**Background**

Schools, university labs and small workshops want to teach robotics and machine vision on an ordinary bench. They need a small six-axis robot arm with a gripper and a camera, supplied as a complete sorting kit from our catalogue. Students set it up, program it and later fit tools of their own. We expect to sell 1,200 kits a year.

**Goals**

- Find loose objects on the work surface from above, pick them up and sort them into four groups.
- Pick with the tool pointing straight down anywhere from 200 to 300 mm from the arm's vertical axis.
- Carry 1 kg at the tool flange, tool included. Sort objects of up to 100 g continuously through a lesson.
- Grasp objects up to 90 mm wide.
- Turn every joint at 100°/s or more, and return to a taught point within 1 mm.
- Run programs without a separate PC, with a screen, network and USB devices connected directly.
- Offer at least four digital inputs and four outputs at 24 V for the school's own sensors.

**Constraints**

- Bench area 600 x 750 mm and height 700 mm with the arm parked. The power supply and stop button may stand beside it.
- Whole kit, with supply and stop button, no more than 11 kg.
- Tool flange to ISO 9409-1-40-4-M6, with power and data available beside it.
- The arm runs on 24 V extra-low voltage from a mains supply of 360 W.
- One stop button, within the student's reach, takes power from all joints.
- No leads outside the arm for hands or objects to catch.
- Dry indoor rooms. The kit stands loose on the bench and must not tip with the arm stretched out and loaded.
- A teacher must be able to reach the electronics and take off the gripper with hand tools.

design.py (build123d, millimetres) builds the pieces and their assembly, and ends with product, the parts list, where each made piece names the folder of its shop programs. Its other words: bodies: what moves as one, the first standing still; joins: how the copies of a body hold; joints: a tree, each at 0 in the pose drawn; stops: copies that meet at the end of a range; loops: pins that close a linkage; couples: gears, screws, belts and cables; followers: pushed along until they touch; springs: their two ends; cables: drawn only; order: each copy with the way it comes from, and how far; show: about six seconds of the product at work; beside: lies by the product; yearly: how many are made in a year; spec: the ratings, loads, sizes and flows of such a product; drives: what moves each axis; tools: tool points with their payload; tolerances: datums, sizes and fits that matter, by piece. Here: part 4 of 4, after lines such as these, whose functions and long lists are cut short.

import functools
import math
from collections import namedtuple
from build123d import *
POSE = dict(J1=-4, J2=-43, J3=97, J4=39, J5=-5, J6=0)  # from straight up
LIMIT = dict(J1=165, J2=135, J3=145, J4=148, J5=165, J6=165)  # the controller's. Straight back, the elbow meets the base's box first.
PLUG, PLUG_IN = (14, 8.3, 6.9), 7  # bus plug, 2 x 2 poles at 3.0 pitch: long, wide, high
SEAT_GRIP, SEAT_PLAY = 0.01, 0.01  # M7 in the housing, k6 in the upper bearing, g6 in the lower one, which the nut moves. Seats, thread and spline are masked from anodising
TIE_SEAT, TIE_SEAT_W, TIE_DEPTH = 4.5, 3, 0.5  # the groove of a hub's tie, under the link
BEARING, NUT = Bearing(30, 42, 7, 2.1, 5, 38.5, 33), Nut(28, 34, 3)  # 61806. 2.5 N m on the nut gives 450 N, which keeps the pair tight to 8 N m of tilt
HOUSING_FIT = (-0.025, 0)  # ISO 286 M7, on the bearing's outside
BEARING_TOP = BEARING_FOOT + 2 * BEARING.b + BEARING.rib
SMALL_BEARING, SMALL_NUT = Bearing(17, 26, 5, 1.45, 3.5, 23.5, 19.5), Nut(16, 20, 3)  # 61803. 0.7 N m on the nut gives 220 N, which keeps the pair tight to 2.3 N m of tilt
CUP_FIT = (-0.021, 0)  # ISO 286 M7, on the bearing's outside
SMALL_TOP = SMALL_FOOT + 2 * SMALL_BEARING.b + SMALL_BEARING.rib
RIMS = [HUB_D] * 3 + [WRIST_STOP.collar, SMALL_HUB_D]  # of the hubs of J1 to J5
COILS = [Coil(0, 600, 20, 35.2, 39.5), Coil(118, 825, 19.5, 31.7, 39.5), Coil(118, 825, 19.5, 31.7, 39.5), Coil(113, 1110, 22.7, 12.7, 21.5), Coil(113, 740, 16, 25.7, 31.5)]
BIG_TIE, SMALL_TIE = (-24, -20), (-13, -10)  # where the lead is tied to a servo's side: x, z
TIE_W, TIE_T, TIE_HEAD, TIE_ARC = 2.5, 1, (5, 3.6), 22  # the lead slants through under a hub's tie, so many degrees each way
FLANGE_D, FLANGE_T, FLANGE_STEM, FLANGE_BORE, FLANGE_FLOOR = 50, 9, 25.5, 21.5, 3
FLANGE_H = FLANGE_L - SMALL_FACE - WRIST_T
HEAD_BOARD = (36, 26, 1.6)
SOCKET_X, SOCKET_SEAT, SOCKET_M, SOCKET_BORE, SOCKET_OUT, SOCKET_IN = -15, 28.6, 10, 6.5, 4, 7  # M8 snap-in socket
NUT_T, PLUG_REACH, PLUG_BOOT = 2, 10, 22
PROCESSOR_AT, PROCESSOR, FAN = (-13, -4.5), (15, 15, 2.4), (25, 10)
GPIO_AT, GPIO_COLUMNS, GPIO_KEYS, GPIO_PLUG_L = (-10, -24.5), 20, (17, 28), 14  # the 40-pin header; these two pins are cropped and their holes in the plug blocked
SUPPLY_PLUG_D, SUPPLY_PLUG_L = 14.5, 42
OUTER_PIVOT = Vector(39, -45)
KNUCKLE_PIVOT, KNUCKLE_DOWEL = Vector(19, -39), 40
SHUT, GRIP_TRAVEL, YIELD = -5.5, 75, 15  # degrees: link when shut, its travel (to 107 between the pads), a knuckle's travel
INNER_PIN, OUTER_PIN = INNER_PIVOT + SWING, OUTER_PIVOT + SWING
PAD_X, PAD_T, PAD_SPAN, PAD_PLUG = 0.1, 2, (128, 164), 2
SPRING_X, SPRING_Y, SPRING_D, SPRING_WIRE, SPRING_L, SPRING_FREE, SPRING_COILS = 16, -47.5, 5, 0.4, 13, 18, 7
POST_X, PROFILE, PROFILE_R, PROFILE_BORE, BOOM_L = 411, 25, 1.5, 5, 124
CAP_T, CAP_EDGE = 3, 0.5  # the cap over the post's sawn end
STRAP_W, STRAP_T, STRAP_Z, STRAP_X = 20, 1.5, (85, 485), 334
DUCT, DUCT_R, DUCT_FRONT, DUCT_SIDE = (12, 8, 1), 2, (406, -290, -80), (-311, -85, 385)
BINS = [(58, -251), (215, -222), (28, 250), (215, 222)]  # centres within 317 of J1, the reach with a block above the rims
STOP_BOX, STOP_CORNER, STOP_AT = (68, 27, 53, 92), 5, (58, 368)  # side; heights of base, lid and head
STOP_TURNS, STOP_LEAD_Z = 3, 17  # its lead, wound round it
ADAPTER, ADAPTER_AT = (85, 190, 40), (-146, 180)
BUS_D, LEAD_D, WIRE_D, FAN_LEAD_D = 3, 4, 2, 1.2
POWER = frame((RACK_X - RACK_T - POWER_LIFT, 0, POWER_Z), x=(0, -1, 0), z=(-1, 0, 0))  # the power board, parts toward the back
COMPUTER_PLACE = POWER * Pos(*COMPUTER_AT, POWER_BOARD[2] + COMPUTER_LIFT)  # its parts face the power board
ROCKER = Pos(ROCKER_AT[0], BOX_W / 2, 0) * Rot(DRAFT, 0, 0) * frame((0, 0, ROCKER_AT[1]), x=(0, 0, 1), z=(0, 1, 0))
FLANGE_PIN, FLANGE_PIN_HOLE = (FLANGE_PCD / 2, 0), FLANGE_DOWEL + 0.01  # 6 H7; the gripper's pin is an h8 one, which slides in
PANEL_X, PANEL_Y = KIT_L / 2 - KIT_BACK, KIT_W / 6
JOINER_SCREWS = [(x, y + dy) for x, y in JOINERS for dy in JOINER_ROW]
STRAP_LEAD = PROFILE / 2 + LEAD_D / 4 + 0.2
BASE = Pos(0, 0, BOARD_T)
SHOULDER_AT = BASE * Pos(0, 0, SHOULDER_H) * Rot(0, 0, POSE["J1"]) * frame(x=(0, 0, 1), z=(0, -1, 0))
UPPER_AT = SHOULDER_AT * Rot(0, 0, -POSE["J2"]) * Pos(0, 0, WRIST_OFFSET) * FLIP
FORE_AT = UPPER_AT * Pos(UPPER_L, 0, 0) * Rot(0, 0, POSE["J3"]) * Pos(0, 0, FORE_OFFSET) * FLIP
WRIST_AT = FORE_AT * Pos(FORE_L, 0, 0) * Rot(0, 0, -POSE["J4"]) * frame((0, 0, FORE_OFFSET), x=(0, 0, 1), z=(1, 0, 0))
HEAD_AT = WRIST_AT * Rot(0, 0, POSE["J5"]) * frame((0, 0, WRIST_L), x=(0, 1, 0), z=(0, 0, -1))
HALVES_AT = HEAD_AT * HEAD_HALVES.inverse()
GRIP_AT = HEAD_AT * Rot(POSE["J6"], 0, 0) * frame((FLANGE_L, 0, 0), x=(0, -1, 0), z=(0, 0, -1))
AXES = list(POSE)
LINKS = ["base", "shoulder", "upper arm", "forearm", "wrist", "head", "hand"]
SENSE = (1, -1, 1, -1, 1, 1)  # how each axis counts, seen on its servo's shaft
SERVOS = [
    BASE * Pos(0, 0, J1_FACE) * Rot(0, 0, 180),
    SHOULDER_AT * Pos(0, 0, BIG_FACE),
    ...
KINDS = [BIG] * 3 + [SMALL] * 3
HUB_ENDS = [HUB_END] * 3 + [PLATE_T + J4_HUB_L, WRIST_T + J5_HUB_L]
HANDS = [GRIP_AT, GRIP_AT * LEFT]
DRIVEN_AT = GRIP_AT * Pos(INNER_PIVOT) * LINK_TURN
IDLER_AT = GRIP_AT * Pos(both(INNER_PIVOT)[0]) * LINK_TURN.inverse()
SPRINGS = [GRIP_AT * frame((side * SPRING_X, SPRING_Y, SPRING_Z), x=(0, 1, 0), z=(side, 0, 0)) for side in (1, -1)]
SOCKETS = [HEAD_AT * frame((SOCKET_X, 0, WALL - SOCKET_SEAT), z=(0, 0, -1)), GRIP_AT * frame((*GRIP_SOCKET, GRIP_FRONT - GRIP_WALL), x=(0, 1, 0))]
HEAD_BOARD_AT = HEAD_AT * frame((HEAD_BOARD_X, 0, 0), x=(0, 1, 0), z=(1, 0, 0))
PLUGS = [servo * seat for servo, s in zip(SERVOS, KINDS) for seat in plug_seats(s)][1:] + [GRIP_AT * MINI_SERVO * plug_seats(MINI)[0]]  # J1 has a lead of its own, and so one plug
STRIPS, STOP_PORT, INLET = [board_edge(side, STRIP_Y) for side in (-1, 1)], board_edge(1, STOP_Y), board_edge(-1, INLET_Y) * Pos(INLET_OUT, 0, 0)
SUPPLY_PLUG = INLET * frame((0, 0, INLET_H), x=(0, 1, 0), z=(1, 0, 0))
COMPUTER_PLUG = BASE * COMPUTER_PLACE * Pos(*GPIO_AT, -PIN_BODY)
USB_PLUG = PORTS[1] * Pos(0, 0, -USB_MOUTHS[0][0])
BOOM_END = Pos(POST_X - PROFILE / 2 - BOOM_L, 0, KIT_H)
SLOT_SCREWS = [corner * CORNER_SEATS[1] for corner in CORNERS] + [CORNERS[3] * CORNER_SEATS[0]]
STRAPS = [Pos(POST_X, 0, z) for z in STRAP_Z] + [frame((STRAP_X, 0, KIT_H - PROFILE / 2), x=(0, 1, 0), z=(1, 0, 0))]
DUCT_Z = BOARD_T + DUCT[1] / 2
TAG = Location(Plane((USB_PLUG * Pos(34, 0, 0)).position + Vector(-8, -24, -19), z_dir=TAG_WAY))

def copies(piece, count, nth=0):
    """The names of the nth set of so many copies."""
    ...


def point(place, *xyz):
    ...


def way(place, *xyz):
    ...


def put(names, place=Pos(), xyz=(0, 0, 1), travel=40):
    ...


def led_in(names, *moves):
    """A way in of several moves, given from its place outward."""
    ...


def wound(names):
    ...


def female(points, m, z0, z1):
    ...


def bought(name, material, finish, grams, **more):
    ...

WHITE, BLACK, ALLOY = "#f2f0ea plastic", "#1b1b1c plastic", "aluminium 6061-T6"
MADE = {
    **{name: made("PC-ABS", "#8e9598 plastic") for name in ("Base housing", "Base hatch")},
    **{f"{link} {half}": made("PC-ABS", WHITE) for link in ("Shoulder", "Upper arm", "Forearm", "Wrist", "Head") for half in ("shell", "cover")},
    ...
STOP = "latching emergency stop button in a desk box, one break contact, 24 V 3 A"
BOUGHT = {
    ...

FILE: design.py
    "Slot nut": bought("hammer nut for profile, slot 6, M5, steel", "mild steel", "zinc steel", 1.2, threads=female([(0, 0)], 5, 1.5, -3)),
    "Post cap": bought(f"push-in end cap for slotted profile {PROFILE} x {PROFILE}, {CAP_T} thick", "PA6", BLACK, 2.3),
    "Camera": bought("USB camera, 1080p, 2.8 mm lens, 5 V, with bracket", "ABS", BLACK, 55),
    "Camera plug": bought("USB-A plug of the camera's lead", "PVC", BLACK, 6),
    "Lead tag": bought("wrap-round cable marker", "PVC", "#e8d018 plastic", 1),
    "Strap": bought("hook-and-loop cable strap, 20 wide", "fabric", "#3c3c3e fabric", 2, flexible=True),
    "Stop box": bought(STOP, "abs", "#2a2a2c plastic", 70),
    "Stop lid": bought(STOP, "abs", "#e8c010 plastic", 54),
    "Stop button": bought(STOP, "pa6", "#b8281e plastic", 14),
    "Block": bought("wooden block to be sorted, 50 cube", "beech", "#2fae6e paint", 85, prop=True),
    "Adapter": bought("desktop power supply 230 V to 24 V SELV, 15 A, 360 W, 150% for 3 s, fused, earthed C14 inlet", "PC", BLACK, 1050),
}

CASES = ["J1 servo-1", "Arm servo-1", "Arm servo-2", "Wrist servo-1", "Wrist servo-2", "J6 servo-1", "Gripper servo-1"]
SHAFTS = [name.replace("-", " output-") for name in CASES]
# N m at stall; a third of it is the continuous rating. Sorting blocks, J2 holds 3.2, J3 2.2 and J4 0.7, all within it. Level at full reach, J2 holds 4.5 empty
# and 7.6 with the payload, and J3 4.3; with the gripper level and loaded, J4 holds 2.2 and J5 1.8. These are short duty, as on all arms with such servos:
# each servo reports its current and heat, and the controller then draws the arm in and points the tool down.
STALL = [8.3, 11.8, 11.8, 4.4, 4.4, 3.4, 3.4]
SERVO_TIES, TIES_ON_HUBS = copies("Servo tie", 3) + copies("Wrist servo tie", 2), [*copies("Hub tie", 3), "J4 hub tie-1", "J5 hub tie-1"]
HOUSINGS = ["J1 bearing housing-1", *copies("Bearing housing", 2), *copies("Wrist bearing housing", 3)]
HUBS = ["J1 hub-1", *copies("Hub", 2), "J4 hub-1", "J5 hub-1", "Tool flange-1"]
HUB_PINS = [["Hub dowel-1", "J1 stop pin-1"], ["Hub dowel-2"], ["Hub dowel-3"], ["Hub dowel-4", "Wrist stop pin-1"], ["Hub dowel-5", "Wrist stop pin-2"], ["Wrist stop pin-3"]]
HUB_SCREWS = [copies("Link screw", 4, j) for j in range(3)] + [copies(f"J{k} hub screw", 4) for k in (4, 5)] + [[]]
SERVO_PLUGS = [[f"Bus plug-{k}" for k in (2 * j, 2 * j + 1) if 0 < k <= len(PLUGS)] for j in range(len(CASES))]  # in, and out
MODULE_HEADERS = ["Module header-1", "Signal header-1"]
Unit = namedtuple("Unit", "outer inner nut screws bolts")  # the copies in a joint's bearing unit, the upper rings first, and the servo's bolts


def unit(j):
    large = ("Bearing outer ring", "Bearing inner ring", "Bearing nut", "Retainer screw", "Servo screw")
    small = ("Wrist bearing outer ring", "Wrist bearing inner ring", "Wrist bearing nut", "Wrist housing screw", "Wrist servo screw")
    return Unit(*[copies(piece, count, j % 3) for piece, count in zip(large if j < 3 else small, (2, 2, 1, 4, 4))])


def fixed_side(j):
    """What a joint has on the link before it."""
    u = unit(j)
    return [CASES[j], *SERVO_PLUGS[j], *SERVO_TIES[j:j + 1], HOUSINGS[j], *u.outer, *u.screws, *u.bolts]


def turning_side(j):
    u = unit(j)
    return [SHAFTS[j], HUBS[j], *TIES_ON_HUBS[j:j + 1], *HUB_PINS[j], *HUB_SCREWS[j], *u.inner, *u.nut]


def link_body(j, link, *more):
    return turning_side(j - 1) + fixed_side(j) + [f"{link} shell-1", f"{link} cover-1", *copies("Shell screw", 2, j - 1), *more]


BODIES = {
    "base": ["Base plate-1"],
    "shoulder": link_body(1, "Shoulder", "Shoulder bracket-1", "Standoff-1", "Cover screw-1", *copies("Screw plug", 3)),
    "upper arm": link_body(2, "Upper arm", "Upper arm plate-1", "Standoff-2", "Standoff-3", "Cover screw-2", "Cover screw-3", *copies("Plate screw", 2)),
    "forearm": link_body(3, "Forearm", "Forearm plate-1", "Standoff-4", "Standoff-5", "Cover screw-4", "Cover screw-5", *copies("Plate screw", 2, 1)),
    "wrist": link_body(4, "Wrist", "Wrist bracket-1", "Short standoff-1", "Cover screw-6"),
    "head": link_body(5, "Head", "Wrist bracket-2", *copies("Shell screw", 2, 5), *copies("Screw plug", 7)[3:], "Head board-1", *MODULE_HEADERS, "LED module-1", "Tool socket-1", "Socket nut-1", "Tool plug-1"),
    "hand": turning_side(5) + ["Gripper mount-1", "Flange dowel-1", "Gripper frame-1", "Gripper servo-1", "Gripper front cover-1", "Gripper back cover-1", "Idler pin-1", *SERVO_PLUGS[6], "Tool socket-2", "Socket nut-2", "Tool plug-2"]
    + [name for piece in ("Flange screw", "Gripper servo screw", "Mount screw") for name in copies(piece, 4)]
    + [name for piece in ("Front cover screw", "Back cover screw", "Knuckle dowel", "Knuckle spring") for name in copies(piece, 2)],
    "driven link": ["Driven link-1", SHAFTS[6], *copies("Gear screw", 4)],
    "idler link": ["Idler link-1"],
    **{f"knuckle {k}": [f"Knuckle-{k}", f"Knuckle pin-{k}", f"E-clip-{k + 4}"] for k in (1, 2)},
    **{f"outer link {k}": [f"Outer link-{k}"] for k in (1, 2)},
    **{f"finger {k}": [f"Finger-{k}", f"Finger pad-{k}", *copies("Finger pin", 2, k - 1), *copies("E-clip", 2, k - 1)] for k in (1, 2)},
    "rocker": ["Power rocker-1"],
    "stop button": ["Stop button-1"],
}


def hinge(name, on, moves, place, xyz=(0, 0, 0), sense=1, **more):
    return {"name": name, "type": "hinge", "on": on, "moves": moves, "at": point(place, *xyz), "axis": way(place, 0, 0, sense), **more}


JOINTS = [hinge(axis, LINKS[j], LINKS[j + 1], SERVOS[j], sense=SENSE[j], range=[-LIMIT[axis] - POSE[axis], LIMIT[axis] - POSE[axis]]) for j, axis in enumerate(AXES)]
JOINTS += [hinge("grip", "hand", "driven link", DRIVEN_AT, range=[0, GRIP_TRAVEL]), hinge("idler", "hand", "idler link", IDLER_AT)]
for k, (hand, inner) in enumerate(zip(HANDS, ("driven link", "idler link")), 1):
    JOINTS += [hinge(f"knuckle {k}", "hand", f"knuckle {k}", hand, KNUCKLE_PIVOT, -1, range=[0, YIELD], after={"grip": GRIP_TRAVEL // 2}),
               hinge(f"outer link {k}", f"knuckle {k}", f"outer link {k}", hand, OUTER_PIVOT), hinge(f"finger {k}", inner, f"finger {k}", hand, INNER_PIN)]
JOINTS += [{"name": "power", "type": "hinge", "on": "base", "moves": "rocker", "at": point(BASE * ROCKER, 0, 0, 1), "axis": way(ROCKER, 0, -1, 0), "range": [0, 20], "holds_by": ["Power rocker-1", "Power switch-1"]},
           {"name": "stop", "type": "slide", "on": "base", "moves": "stop button", "at": [*STOP_AT, STOP_BOX[3]], "axis": [0, 0, -1], "range": [0, 5], "holds_by": ["Stop button-1", "Stop lid-1"]}]


BACK, REAR, ASIDE, PLUG_TRAVEL = (0, 0, -1), (-1, 0, 0), (0, -450, 0), PLUG_IN + 2


def bearing_steps(j):
    """The unit is built aside and screwed to its plate from behind. The hub is pressed in against a sleeve under the upper inner ring, so no force crosses the balls."""
    u, s = unit(j), SERVOS[j]
    upper, lower = zip(u.inner, u.outer)
    hub = {"group": f"J{j + 1} hub", "steps": [put([HUBS[j]]), *[put([pin], s, BACK if "stop" in pin else (0, 0, 1)) for pin in HUB_PINS[j]]]}
    aside = [put([HOUSINGS[j]]), put(list(upper), s), hub, put(f"@J{j + 1} hub", s, travel=50), put(list(lower), s, BACK), put(u.nut, s, BACK)]
    return [{"group": f"J{j + 1} bearings", "steps": aside}, put(f"@J{j + 1} bearings", s), put(u.screws, s, BACK)]


def servo_steps(j, plugs):
    """The lead to the next servo is coiled and tied now; its far plug hangs free, and is passed through each collar that comes over the hub."""
    s = SERVOS[j]
    return [put([CASES[j], SHAFTS[j]], s, BACK, 60), put(unit(j).bolts, s, BACK, 50), put(plugs, s, REAR, PLUG_TRAVEL), *[wound([tie]) for tie in SERVO_TIES[j:j + 1] + TIES_ON_HUBS[j:j + 1]]]


def closing(link, place, nth, standoffs, screws):
    return [put(standoffs, place, BACK), put(f"{link} cover-1", place, BACK, 60), put(screws + copies("Shell screw", 2, nth), place, BACK, 50)]


def long_link(j, link, place):
    """Built aside in its shell. The free plug of the joint before is passed through its collar and past the plate's root; then the link is bolted to that hub, plugged in and closed."""
    plug_in, plug_out = SERVO_PLUGS[j]
    inside = [put(f"{link} plate-1"), *bearing_steps(j), *servo_steps(j, [plug_out]), put(f"{link} shell-1", place, travel=80), put(copies("Plate screw", 2, j - 2), place, BACK, 60)]
    ends, plugged = (2 * j - 2, 2 * j - 1), led_in([plug_in], way(place, -PLUG_TRAVEL, 0, 0), way(place, 0, 0, -30))
    return inside, [put(f"@{link}", place, BACK, 80), put(HUB_SCREWS[j - 1], place, BACK, 60), plugged, *closing(link, place, j - 1, [f"Standoff-{k}" for k in ends], [f"Cover screw-{k}" for k in ends])]


def wrist_link(j):
    """The bracket of joint j goes on the hub before it, and then takes its servo."""
    s = SERVOS[j - 1]
    return [{"group": f"J{j + 1} bracket", "steps": [put(f"Wrist bracket-{j - 3}"), *bearing_steps(j)]}, put(f"@J{j + 1} bracket", s), put(HUB_SCREWS[j - 1], s, travel=70), *servo_steps(j, SERVO_PLUGS[j])]


(UPPER_ASIDE, UPPER_ON), (FORE_ASIDE, FORE_ON) = long_link(2, "Upper arm", UPPER_AT), long_link(3, "Forearm", FORE_AT)
GRIPPER_STEPS = [
    put("Gripper frame-1"), put("Idler pin-1", GRIP_AT, BACK), put([CASES[6], SHAFTS[6]], GRIP_AT), put(copies("Gripper servo screw", 4), GRIP_AT, BACK), put(SERVO_PLUGS[6], GRIP_AT, REAR),
    {"group": "front", "steps": [put("Gripper front cover-1"), put("Tool socket-2", GRIP_AT, BACK, 50), put("Socket nut-2", GRIP_AT)]},
    put("@front", GRIP_AT, travel=70), put(copies("Front cover screw", 2), GRIP_AT, BACK),
    put("Driven link-1", GRIP_AT, BACK), put(copies("Gear screw", 4), GRIP_AT, BACK), put("Idler link-1", GRIP_AT, BACK),
]
for k, hand in enumerate(HANDS, 1):
    GRIPPER_STEPS += [
        put(f"Knuckle spring-{k}", hand, (1, 0, 0)), put(f"Knuckle-{k}", hand, (1, 0, 0)), put(f"Knuckle dowel-{k}", GRIP_AT, BACK), put(f"Outer link-{k}", hand, (0.8, -0.6, 0)),
        put(f"Knuckle pin-{k}", GRIP_AT), put(f"E-clip-{k + 4}", GRIP_AT, REAR, 5),
        {"group": f"finger {k}", "steps": [put(f"Finger-{k}"), put(f"Finger pad-{k}", hand, REAR)]}, put(f"@finger {k}", hand, (0.6, -0.8, 0)),
        put(copies("Finger pin", 2, k - 1), GRIP_AT), put(copies("E-clip", 2, k - 1), GRIP_AT, REAR, 5),
    ]
GRIPPER_STEPS += [put("Gripper back cover-1", GRIP_AT, BACK), put(copies("Back cover screw", 2), GRIP_AT, BACK)]
CORNER_STEPS = [step for k, seat in enumerate(SLOT_SCREWS[:4], 1) for step in (put(f"Corner bracket-{k}", seat), put(f"Slot screw-{k}", seat))]
POST_STEPS = [put("Post-1"), put(copies("Slot nut", 3), xyz=BACK), *CORNER_STEPS[:-2]]
BOOM_STEPS = [put("Slot nut-4"), *CORNER_STEPS[-2:], {"group": "boom", "steps": [put("Boom-1"), put("Slot nut-5", xyz=(1, 0, 0)), put("Slot nut-6", xyz=REAR)]}, put("@boom"), put("Slot screw-5", xyz=BACK), put("Camera-1"), put("Camera screw-1")]
PANEL_INSERTS = copies("Panel insert", len(JOINER_SCREWS))
BOARD_STEPS = [put("Middle panel-1"), put(copies("Foot insert", 3)), put(copies("Side panel", 2)), *[put(names, xyz=BACK) for names in (PANEL_INSERTS, copies("Joining plate", 4), copies("Joining screw", len(JOINER_SCREWS)))]]
WRIST_STEPS = [
    *wrist_link(4), put("Wrist shell-1", WRIST_AT, travel=60), *closing("Wrist", WRIST_AT, 3, ["Short standoff-1"], ["Cover screw-6"]), *wrist_link(5), put("Head shell-1", HALVES_AT),
    {"group": "head board", "steps": [put("Head board-1"), put(MODULE_HEADERS, HEAD_BOARD_AT, BACK), put("LED module-1", HEAD_BOARD_AT, BACK)]}, put("@head board", HALVES_AT, BACK), put("Tool socket-1", HALVES_AT, BACK),
    put("Head cover-1", HALVES_AT, BACK), put(copies("Shell screw", 4, 2), HALVES_AT, BACK), put(copies("Screw plug", 7)[3:], HALVES_AT, BACK), put("Socket nut-1", SOCKETS[0]),
    {"group": "mount", "steps": [put("Gripper mount-1"), put("Flange dowel-1", SERVOS[5], BACK)]}, put("@mount", SERVOS[5], travel=20), put(copies("Flange screw", 4), SERVOS[5], travel=30),
    {"group": "gripper", "steps": GRIPPER_STEPS}, put("@gripper", GRIP_AT, (0, -1, 0), 25), put(copies("Mount screw", 4), GRIP_AT, BACK),
]
ORDER = [
    put("Base plate-1"), put(copies("Base dowel", 2), xyz=BACK), put(copies("Pillar", 4)),
    {"group": "J1", "steps": [put("J1 plate-1"), *bearing_steps(0), *servo_steps(0, SERVO_PLUGS[0])]}, put("@J1", travel=80), put(copies("Pillar screw", 4)),
    {"group": "rack", "steps": [put("Board bracket-1"), put(copies("Clinch nut", 4), xyz=(1, 0, 0))]}, put("@rack", xyz=REAR), put(copies("Bracket screw", 2)), put(copies("Board spacer", 4), xyz=REAR),
    {"group": "power board", "steps": [put("Power board-1"), put([*copies("Terminal header", 2), "Stop socket-1", "Supply inlet-1"], xyz=REAR)]},
    put("@power board", xyz=REAR, travel=60), put(copies("Computer spacer", 4), xyz=REAR),
    {"group": "computer", "steps": [put("Computer-1, Computer fan-1, USB ports-1, USB ports-2, Network port-1"), put("Computer plug-1", COMPUTER_PLUG, BACK)]}, put("@computer", xyz=REAR), put(copies("Computer screw", 2), xyz=REAR),
    put("Base housing-1", travel=130), put(copies("Base screw", 4)), put("Power switch-1, Power rocker-1", ROCKER), put("Base hatch-1", xyz=REAR), put(copies("Hatch screw", 2), xyz=REAR),
    {"group": "board", "steps": BOARD_STEPS}, put("@board", xyz=BACK), put(copies("Base washer", 4), xyz=BACK), put(copies("Base bolt", 4), xyz=BACK),
    put("Shoulder bracket-1"), put(HUB_SCREWS[0], travel=100), *bearing_steps(1), *servo_steps(1, SERVO_PLUGS[1]), put("Shoulder shell-1", SHOULDER_AT, travel=80), *closing("Shoulder", SHOULDER_AT, 0, ["Standoff-1"], ["Cover screw-1"]), put(copies("Screw plug", 3), SHOULDER_AT, BACK),
    {"group": "Upper arm", "steps": UPPER_ASIDE}, *UPPER_ON, {"group": "Forearm", "steps": FORE_ASIDE + WRIST_STEPS}, *FORE_ON,
    put("Tool plug-1", SOCKETS[0]), put("Tool plug-2", SOCKETS[1]),
    {"group": "post", "steps": POST_STEPS}, put("@post"), put(copies("Foot screw", 3)), *BOOM_STEPS, put("Post cap-1"), put("Front duct-1, Side duct-1"), wound(copies("Strap", 3)),
    put("Terminal strip-1, Supply plug-1, Camera plug-1", xyz=(0, -1, 0)), put("Terminal strip-2, Stop plug-1", xyz=(0, 1, 0)), wound(["Lead tag-1"]),
    put("Stop box-1, Stop lid-1, Stop button-1"), put("Adapter-1"), led_in(["Picking plate-1"], (0, 0, 30), ASIDE), led_in(["Block-1"], (0, 0, 30), ASIDE), put(copies("Bin", 4), travel=70),
]


def via(body, place, *points):
    return [(body, Vector(point(place, *p))) for p in points]


def lead(d, *stops, finish="black rubber"):
    """A cable through its stops; between its ends it heads from the stop before to the one after."""
    ahead = [(stops[min(k + 1, len(stops) - 1)][1] - p).normalized() + (p - stops[max(k - 1, 0)][1]).normalized() if 0 < k < len(stops) - 1 else stops[max(k, 1)][1] - stops[max(k, 1) - 1][1] for k, (_, p) in enumerate(stops)]
    return {"d": d, "finish": finish, "through": [[body, [round(v, 2) for v in p], [round(v, 3) for v in to.normalized()]] for (body, p), to in zip(stops, ahead)]}


def coil(j):
    c, rim = COILS[j], RIMS[j] / 2
    sweep = c.wrap + SENSE[j] * POSE[AXES[j]]
    count = round(sweep / 60)
    stops = [(sweep * k / count, c.r * c.wrap / sweep, c.z0 + (c.z1 - c.z0) * (k - 1) / (count - 2)) for k in range(1, count)]
    stops += [(sweep + side * TIE_ARC, rim + BUS_D / 2, HUB_ENDS[j] - TIE_SEAT + side * (TIE_W + BUS_D) / 2) for side in (-1, 0, 1)]
    return [via(LINKS[j + (2 * turn > sweep)], SERVOS[j] * Rot(0, 0, c.start + turn), (r, 0, z))[0] for turn, r, z in stops]


def bus_lead(j, onward):
    """From the servo of joint j, or at J1 from the power board; under the servo's tie, past its plate and round its hub, on to the next servo."""
    s, (x, z) = KINDS[j], BIG_TIE if j < 3 else SMALL_TIE
    tied, tail = [(x, (s.width + BUS_D) / 2 + 0.15, z + dz) for dz in (-BUS_D, BUS_D)], PLUG_IN - PLUG[0]
    start = via(LINKS[j], PLUGS[2 * j], (tail, 0, 0))
    if j == 0:
        start = board_plug("arm", (-18.5, -27, 19), (-11, -26.5, 27), (-2, -25.5, 21), (0, -24, 8), (0, -23.7, -8))
        out = [(22, 4, -46.5), (0, 14, -47.5), (-17, 18.8, -43), (-23.6, 18.8, -32), *tied, (-15, 20.5, -10), (8, 21, -9), (26, 14, -8), (35.5, 3, -2), (35.5, -1, 6), (32, -2, 15), (30.2, -1, 25), (29.8, 3, 33), (23, 13, 35.6)]
    elif j < 3:
        out = [(-27, 6.5, -35.7), (-32, 11, -36), (-32, 17, -34.8), (-28, 19, -29.5), *tied, (-17, 26, -4), (-14.5, 27, 10), (-13.5, 26.4, 23), (-15.5, 24.6, 29.6), (-20.5, 14, 31.6)]
    else:
        out = [(-16.5, 6.3, -27.6), (-21, 10, -27.8), (-20.5, 15.3, -25.5), (-16, 16.2, -19.5), *tied, (-11.5, 18.3, 0), (-10, 20.6, 6)]
        out += [(-13.5, 19.3, 11), (-19.5, 13.3, 12.7)] if j == 3 else [(-8.5, 20, 15), (-9, 18.5, 23), (-12.5, 12.5, 25.8)]
    return lead(BUS_D, *start, *via(LINKS[j], SERVOS[j], *out), *coil(j), *onward, *via(LINKS[j + 1], PLUGS[2 * j + 1], (tail - 6, 0, 0), (tail, 0, 0)))


def stop_turns():
    """The spare length of the stop button's lead, wound round its box and over the gland."""
    corner, r = STOP_BOX[0] / 2 - STOP_CORNER, STOP_CORNER + LEAD_D / 2 + 0.3
    stops = [((Vector(-corner, -corner) + Vector(-r, 0).rotate(Axis.Z, turn)).rotate(Axis.Z, 90 * k), k) for k in range(4 * STOP_TURNS - 1) for turn in (0, 45, 90)]
    return via("base", Pos(*STOP_AT), *[(p.X, p.Y, STOP_LEAD_Z + (LEAD_D + 0.3) * k / 4 - p.X / 7) for p, k in stops][2:])


BOARD_PLUGS = dict(arm=(-16, -27.5), j1=(-33, -27.5), switch=(14.8, 0.5), computer=(-13.4, 26), fan=(-30.5, -1))  # keyed sockets on the power board
HEAD_PLUGS, HEAD_PLUG_END = dict(bus=(0, 8.3), tool=(0, -9.1)), 14.8  # side-entry sockets of two pitches at the head board's edges; from the board's middle to their plugs' ends


def board_plug(name, *onward, dx=0):
    """A lead that rises from its socket on the power board, and goes on through these places over the board."""
    x, y = BOARD_PLUGS[name]
    return via("base", BASE * POWER, (x + dx, y, 2), (x + dx, y, 11), *onward)


def head_plug(name):
    x, y = HEAD_PLUGS[name]
    return via("head", HEAD_BOARD_AT, *[(x, math.copysign(out, y), HEAD_BOARD[2] + BUS_D / 2) for out in (HEAD_PLUG_END, HEAD_PLUG_END + 2)])


# Supply rails:
#   24 V 15 A, and 22.5 A for 3 s: adapter > supply lead > inlet > power board. The adapter's mains cord is left out
#   24 V, servo rail: 15 A fuse > 30 V, 1.4 milliohm MOSFET with soft start > 16 A relay > 1000 uF and a clamp diode. The stop button's closed contact switches
#     both MOSFET and relay; the computer reads the rail, and after a stop it moves nothing until it is told to. Two leads leave it, each with RS485 A and B:
#     through a 6.3 A slow fuse to J1 (5.6 A at stall);
#     through an 8 A slow fuse from servo to servo: J2 and J3 (4 A each), J4 and J5 (2.3 A), J6 (1.8 A) and the head board; and on through a 2 A
#     resettable fuse to the tool socket, the tool lead and the gripper's servo (1.8 A).
#     Stretched out with the payload, all draw 3.7 A, and 9.3 A while J1 starts hard. All seven stalled draw 21.8 A, which supply, board, fuses
#     and leads bear for the second after which the controller lowers a stalled servo's current.
#   24 V 2 A, behind a 3 A fuse and the rocker: the stop loop (0.2 A resettable fuse), both terminal strips (1.1 A resettable fuse) and the 5 V converter.
#   5 V 3 A, which takes 0.8 A: the converter > computer lead > computer > USB > camera; and > the board's fan socket > fan. It stays on at a stop.
#   5 V 0.5 A: the head board's converter > LED module.
# Each servo holds its own driver and encoder; none has a brake. At a stop the relay lays a resistor across the rail, which slows the arm as it sinks.
# A bus lead is four PTFE wires, two of 0.75 mm2 and a thin twisted pair, in a braided sleeve. The pair for 24 V is of 0.5 mm2 from J6 to the head board,
# and of 0.2 mm2 from there to the tool socket. TVS arrays clamp A and B where they leave the power board and the head board.
CABLES = [
    lead(BUS_D, *board_plug("j1", (-30, -28, 24), (-16, -29.5, 32), (-2, -30, 24), (0, -28, 8), (0, -27.5, -8)), *via("base", BASE, (-15, 0, 15), (27, -3, 13), (38, -6, 22), (29, -6, 32)), *via("base", PLUGS[0], (PLUG_IN - PLUG[0], 0, 0))),
    bus_lead(0, via("shoulder", SHOULDER_AT, (-59, 2, -25.5), (-52, 1.5, -27), (-40, -3.5, -21.5))),
    bus_lead(1, via("upper arm", UPPER_AT, (10, 28.5, 25.5), (18, 26, 18), (32, 18, 6), (62, 4, -9), (88, -5, -19))),
    bus_lead(2, via("forearm", FORE_AT, (10, 28.5, 23.5), (18, 26, 16), (32, 16, 4), (58, 3, -6), (86, -5, -13.5))),
    bus_lead(3, via("wrist", WRIST_AT, (-43, 0, -21), (-37, 0, -22.5), (-28, -4, -18.5))),
    bus_lead(4, via("head", HEAD_AT, (-8.5, -17.5, 42.5), (-11.5, -17.5, 35), (-14.5, -12, 27))),
    lead(BUS_D, *via("head", PLUGS[10], (PLUG_IN - PLUG[0], 0, 0), (-10, 0, 0)), *via("head", HEAD_AT, (-17, 5, 20.5), (-21.5, 2, 20.5)), *head_plug("bus")[::-1]),
    lead(BUS_D, *head_plug("tool"), *via("head", HEAD_AT, (-22, 4, -20.5), (-20, 10.5, -19), (-16.5, 10.5, -14.6), (-15, 3.5, -14.4)), *via("head", SOCKETS[0], (0, 0, -SOCKET_IN))),
    lead(BUS_D, *via("head", SOCKETS[0], (PLUG_BOOT, 0, PLUG_REACH + 3)), *via("head", HEAD_AT, (22, 2, -40), (37, 17, -37), (47, 30, -24), (52, 37, -8), (47, 43, 3), (37, 46, 1), (32, 44, -10), (32, 38, -25), (38, 25, -41)),
         *via("hand", SOCKETS[1], (PLUG_BOOT + 20, 8, PLUG_REACH + 3), (PLUG_BOOT + 8, 0, PLUG_REACH + 3), (PLUG_BOOT, 0, PLUG_REACH + 3))),
    lead(BUS_D, *via("hand", SOCKETS[1], (0, 0, -SOCKET_IN), (0, 0, -SOCKET_IN - 3)), *via("hand", GRIP_AT, (-6, -35, 20), (-14, -45, 23), (-14, -56, 31)), *via("hand", PLUGS[11], (-10, 0, 0), (PLUG_IN - PLUG[0], 0, 0))),
    *[lead(WIRE_D, *board_plug("switch", (10 + dx, 5 + dx, 18), (-2, 12 + 1.5 * dx, 19), (-12, 13 + 2 * dx, 20), dx=dx), *via("base", BASE * ROCKER, (x, 0, -28), (x, 0, -20)), finish="red plastic") for x, dx in ((0, -1.25), (7, 1.25))],
    lead(BUS_D, *board_plug("computer", (-14.5, 20, 16), (-18.5, 6, 14), (-19, -8, 10), (-19, -16.5, 12)), *via("base", COMPUTER_PLUG, *[(-10, 0, -GPIO_PLUG_L - out) for out in (2, 0)])),
    lead(FAN_LEAD_D, *board_plug("fan", (-32.5, -1.5, 19), (-30, -2.5, 25.5)), *via("base", BASE * COMPUTER_PLACE, (PROCESSOR_AT[0] - FAN[0] / 2, -8, -10))),
    lead(LEAD_D, *via("base", BOOM_END, (0, -16, -14), (10, -16, -16)), *via("base", STRAPS[2], *[(-STRAP_LEAD, -STRAP_LEAD, z) for z in (-20, -12, 12, 20)]), *via("base", Pos(), (374, -16, 558), (389, -15, 533)),
         *via("base", Pos(POST_X - STRAP_LEAD, -STRAP_LEAD), *[(0, 0, z + dz) for z in STRAP_Z[::-1] for dz in (22, 12, -12, -22)], (-4, -8, 42), (-3, -26, 21)),
         *via("base", Pos(DUCT_FRONT[0], 0, DUCT_Z), (0, DUCT_FRONT[2] + 8, 0), (0, DUCT_FRONT[2] - 8, 0), (0, DUCT_FRONT[1] + 8, 0), (0, DUCT_FRONT[1] - 2, 0)),
         *via("base", Pos(0, DUCT_SIDE[0], DUCT_Z), (DUCT_SIDE[2] + 2, 0, 0), (DUCT_SIDE[2] - 8, 0, 0), (DUCT_SIDE[1] + 8, 0, 0), (DUCT_SIDE[1] - 10, 0, 0)),
         *via("base", Pos(), (-140, -312, 4), (-180, -305, 2.2), (-185, -270, 2.2), (-150, -210, 2.2), (-116, -150, 6)), *via("base", TAG, (0, 0, 22), (0, 0, 15), (0, 0, -15), (0, 0, -17)), *via("base", USB_PLUG, (38, 0, -0.3), (34, 0, 0))),
    lead(LEAD_D, *via("base", SUPPLY_PLUG, (0, 0, SUPPLY_PLUG_L), (0, 0, SUPPLY_PLUG_L + 6)), *via("base", Pos(), (-66, -112, 29), (-92, -121, 15), (-124, -95, 5), (-139, -35, 2.2), (-145, 30, 8)), *via("base", Pos(*ADAPTER_AT, ADAPTER[2] / 2), (0, -ADAPTER[1] / 2 - 10, 0), (0, -ADAPTER[1] / 2, 0))),
    lead(LEAD_D, *via("base", STOP_PORT, (13, 0, 3), (22, 0, 3)), *via("base", Pos(), (-60, 100, 28), (-76, 150, 13), (-87, 225, 10.2), (-96, 258, 10.2), (-104, 295, 3), (-82, 333, 2.2), (-20, 331, 6)), *stop_turns(),
         *via("base", Pos(*STOP_AT, STOP_BOX[1] / 2), (-30, 41, 17), (-58, 33, 12), (-69, 14, 4), (-62, 0, 0), (-46, 0, 0))),
]


def move(seconds, grip, *angles):
    """The axes go to these angles from straight up."""
    return {"move": {**{axis: a - POSE[axis] for axis, a in zip(AXES, angles)}, "grip": grip}, "seconds": seconds}


OVER_BLOCK, AT_BLOCK, ON_BLOCK = (11, 23, 52, 15, 0, 11), (11, 25.5, 87, -22.5, 0, 11), 29


def seat_limits(b, top, fit):
    """The limits to which a housing's two bearing seats are bored and gauged."""
    middles = (top - b.b / 2, top - b.b - b.rib - b.b / 2)
    return {"features": [{"at": [(b.od - SEAT_GRIP) / 2, 0, z], "size": [round(limit + SEAT_GRIP, 3) for limit in fit]} for z in middles]}


product = {
    "name": "Six-axis desktop robot arm with adaptive gripper and camera sorting kit",
    "yearly": 1200,
    "pieces": {**{name: {"folder": name.lower().replace(" ", "_"), **entry} for name, entry in MADE.items()}, **BOUGHT},
    "bodies": BODIES,

    "joins": [
        *[[name, hub, "press"] for j, hub in enumerate(HUBS) for name in (unit(j).inner[0], *HUB_PINS[j])],
        *[[name, housing, "press"] for j, housing in enumerate(HOUSINGS) for name in unit(j).outer],
        *[[shaft, hub, "glue"] for shaft, hub in zip(SHAFTS, HUBS)],  # retaining compound; a servo is drifted out through its hub's bore
        *[[name, "Base plate-1", "press"] for name in copies("Base dowel", 2)],
        *[[name, case, "press"] for names, case in zip(SERVO_PLUGS, CASES) for name in names],
        *[[tie, held, "tie"] for tie, held in (*zip(SERVO_TIES, CASES), *zip(TIES_ON_HUBS, HUBS))],
        *[[name, "Board bracket-1", "press"] for name in copies("Clinch nut", 4)],
        *[[name, "Middle panel-1", "press"] for name in copies("Foot insert", 3)],  # knurled, and pressed in hot
        *[[name, "Middle panel-1" if abs(y) < PANEL_Y else f"Side panel-{1 + (y < 0)}", "press"] for name, (_, y) in zip(PANEL_INSERTS, JOINER_SCREWS)],
        *[[name, "Shoulder cover-1" if k < 3 else "Head cover-1", "press"] for k, name in enumerate(copies("Screw plug", 7))],
        *[[name, other, how] for name in MODULE_HEADERS for other, how in (("Head board-1", "solder"), ("LED module-1", "press"))],
        ["Computer fan-1", "Computer-1", "glue"],  # by its thermal tape
        *[[name, "Power board-1", "solder"] for name in (*copies("Terminal header", 2), "Stop socket-1", "Supply inlet-1")],
        *[[name, "Computer-1", "solder"] for name in (*copies("USB ports", 2), "Network port-1")],
        *[[f"Terminal strip-{k}", f"Terminal header-{k}", "press"] for k in (1, 2)],
        ["Stop plug-1", "Stop socket-1", "press"], ["Supply plug-1", "Supply inlet-1", "press"], ["Camera plug-1", "USB ports-2", "press"], ["Computer plug-1", "Computer-1", "press"],
        *[[f"Tool plug-{k}", f"Tool socket-{k}", "press"] for k in (1, 2)],
        ["Power switch-1", "Base housing-1", "snap"], ["Idler pin-1", "Gripper frame-1", "press"], ["Flange dowel-1", "Gripper mount-1", "press"], ["Post cap-1", "Post-1", "press"],
        *[[f"Finger pad-{k}", f"Finger-{k}", "glue"] for k in (1, 2)],
        ["Strap-1", "Post-1", "tie"], ["Strap-2", "Post-1", "tie"], ["Strap-3", "Boom-1", "tie"],
        ["Front duct-1", "Side panel-2", "glue"], ["Side duct-1", "Side panel-2", "glue"],
        *[[f"Bin-{k}", f"Side panel-{1 + (y < 0)}", "rests"] for k, (_, y) in enumerate(BINS, 1)],
        ["Picking plate-1", "Middle panel-1", "rests"], ["Block-1", "Picking plate-1", "rests"],
    ],
    "joints": JOINTS,
    "stops": [{"joint": f"knuckle {k}", "at": angle, "between": [f"Knuckle-{k}", stop]} for k in (1, 2) for angle, stop in ((0, "Gripper frame-1"), (YIELD, "Gripper front cover-1"))],
    "loops": [{"between": [f"outer link {k}", f"finger {k}"], "at": point(hand, *OUTER_PIN), "axis": way(hand, 0, 0, 1)} for k, hand in enumerate(HANDS, 1)],
    "couples": [{"follows": "idler", "drive": "grip", "ratio": -1, "between": ["Idler link-1", "Driven link-1"]}],
    "followers": [{"joint": f"knuckle {k}", "between": [f"Knuckle-{k}", "Gripper frame-1"], "toward": -1} for k in (1, 2)],
    "springs": [{"copy": f"Knuckle spring-{k}", "from": ["hand", point(p, 0, 0, 0)], "to": [f"knuckle {k}", point(p, 0, 0, SPRING_L)]} for k, p in enumerate(SPRINGS, 1)],
    "drives": [{"joint": joint, "by": [case, shaft], "rated": round(stall / 3, 1), "peak": stall, "speed": 120, "brake": False} for joint, case, shaft, stall in zip([*AXES, "grip"], CASES, SHAFTS, STALL)],
    "tools": [{"on": "Gripper mount-1", "at": point(GRIP_AT, 0, -sum(PAD_SPAN) / 2, 0), "payload_kg": 0.65}],  # 1 kg on the flange, less the gripper's 350 g
    "tolerances": {**{name: seat_limits(BEARING, BEARING_TOP, HOUSING_FIT) for name in ("J1 bearing housing", "Bearing housing")}, "Wrist bearing housing": seat_limits(SMALL_BEARING, SMALL_TOP, CUP_FIT),
                   "Tool flange": {"features": [{"at": [FLANGE_PIN[0] + FLANGE_PIN_HOLE / 2, 0, FLANGE_H - FLANGE_T / 2], "size": [-0.01, 0.002]}]}},  # ISO 286 H7, on the pin's hole
    "cables": CABLES,
    "order": ORDER,
    "show": [
        move(1.2, GRIP_TRAVEL, *OVER_BLOCK), move(0.7, GRIP_TRAVEL, *AT_BLOCK), move(0.4, ON_BLOCK, *AT_BLOCK), move(0.7, ON_BLOCK, *OVER_BLOCK),
        move(0.7, ON_BLOCK, 60, 0, 60, 20, 30, 60), move(0.7, ON_BLOCK, 104, 10, 75, 5, 0, 14), move(0.4, GRIP_TRAVEL, 104, 10, 75, 5, 0, 14), move(1.4, 0, *POSE.values()),
    ],
    "beside": ["Stop box-1", "Stop lid-1", "Stop button-1", "Adapter-1"],
    # Mass: the arm's 3 kg and the gripper's 350 g, with an estimated 5.4 kg for board, post, bins, block, stop and adapter.
    "spec": {"grams": 8750, "volts": 24, "watts": 360, "mates": [["Tool flange-1", "PCD 40"]]},
}
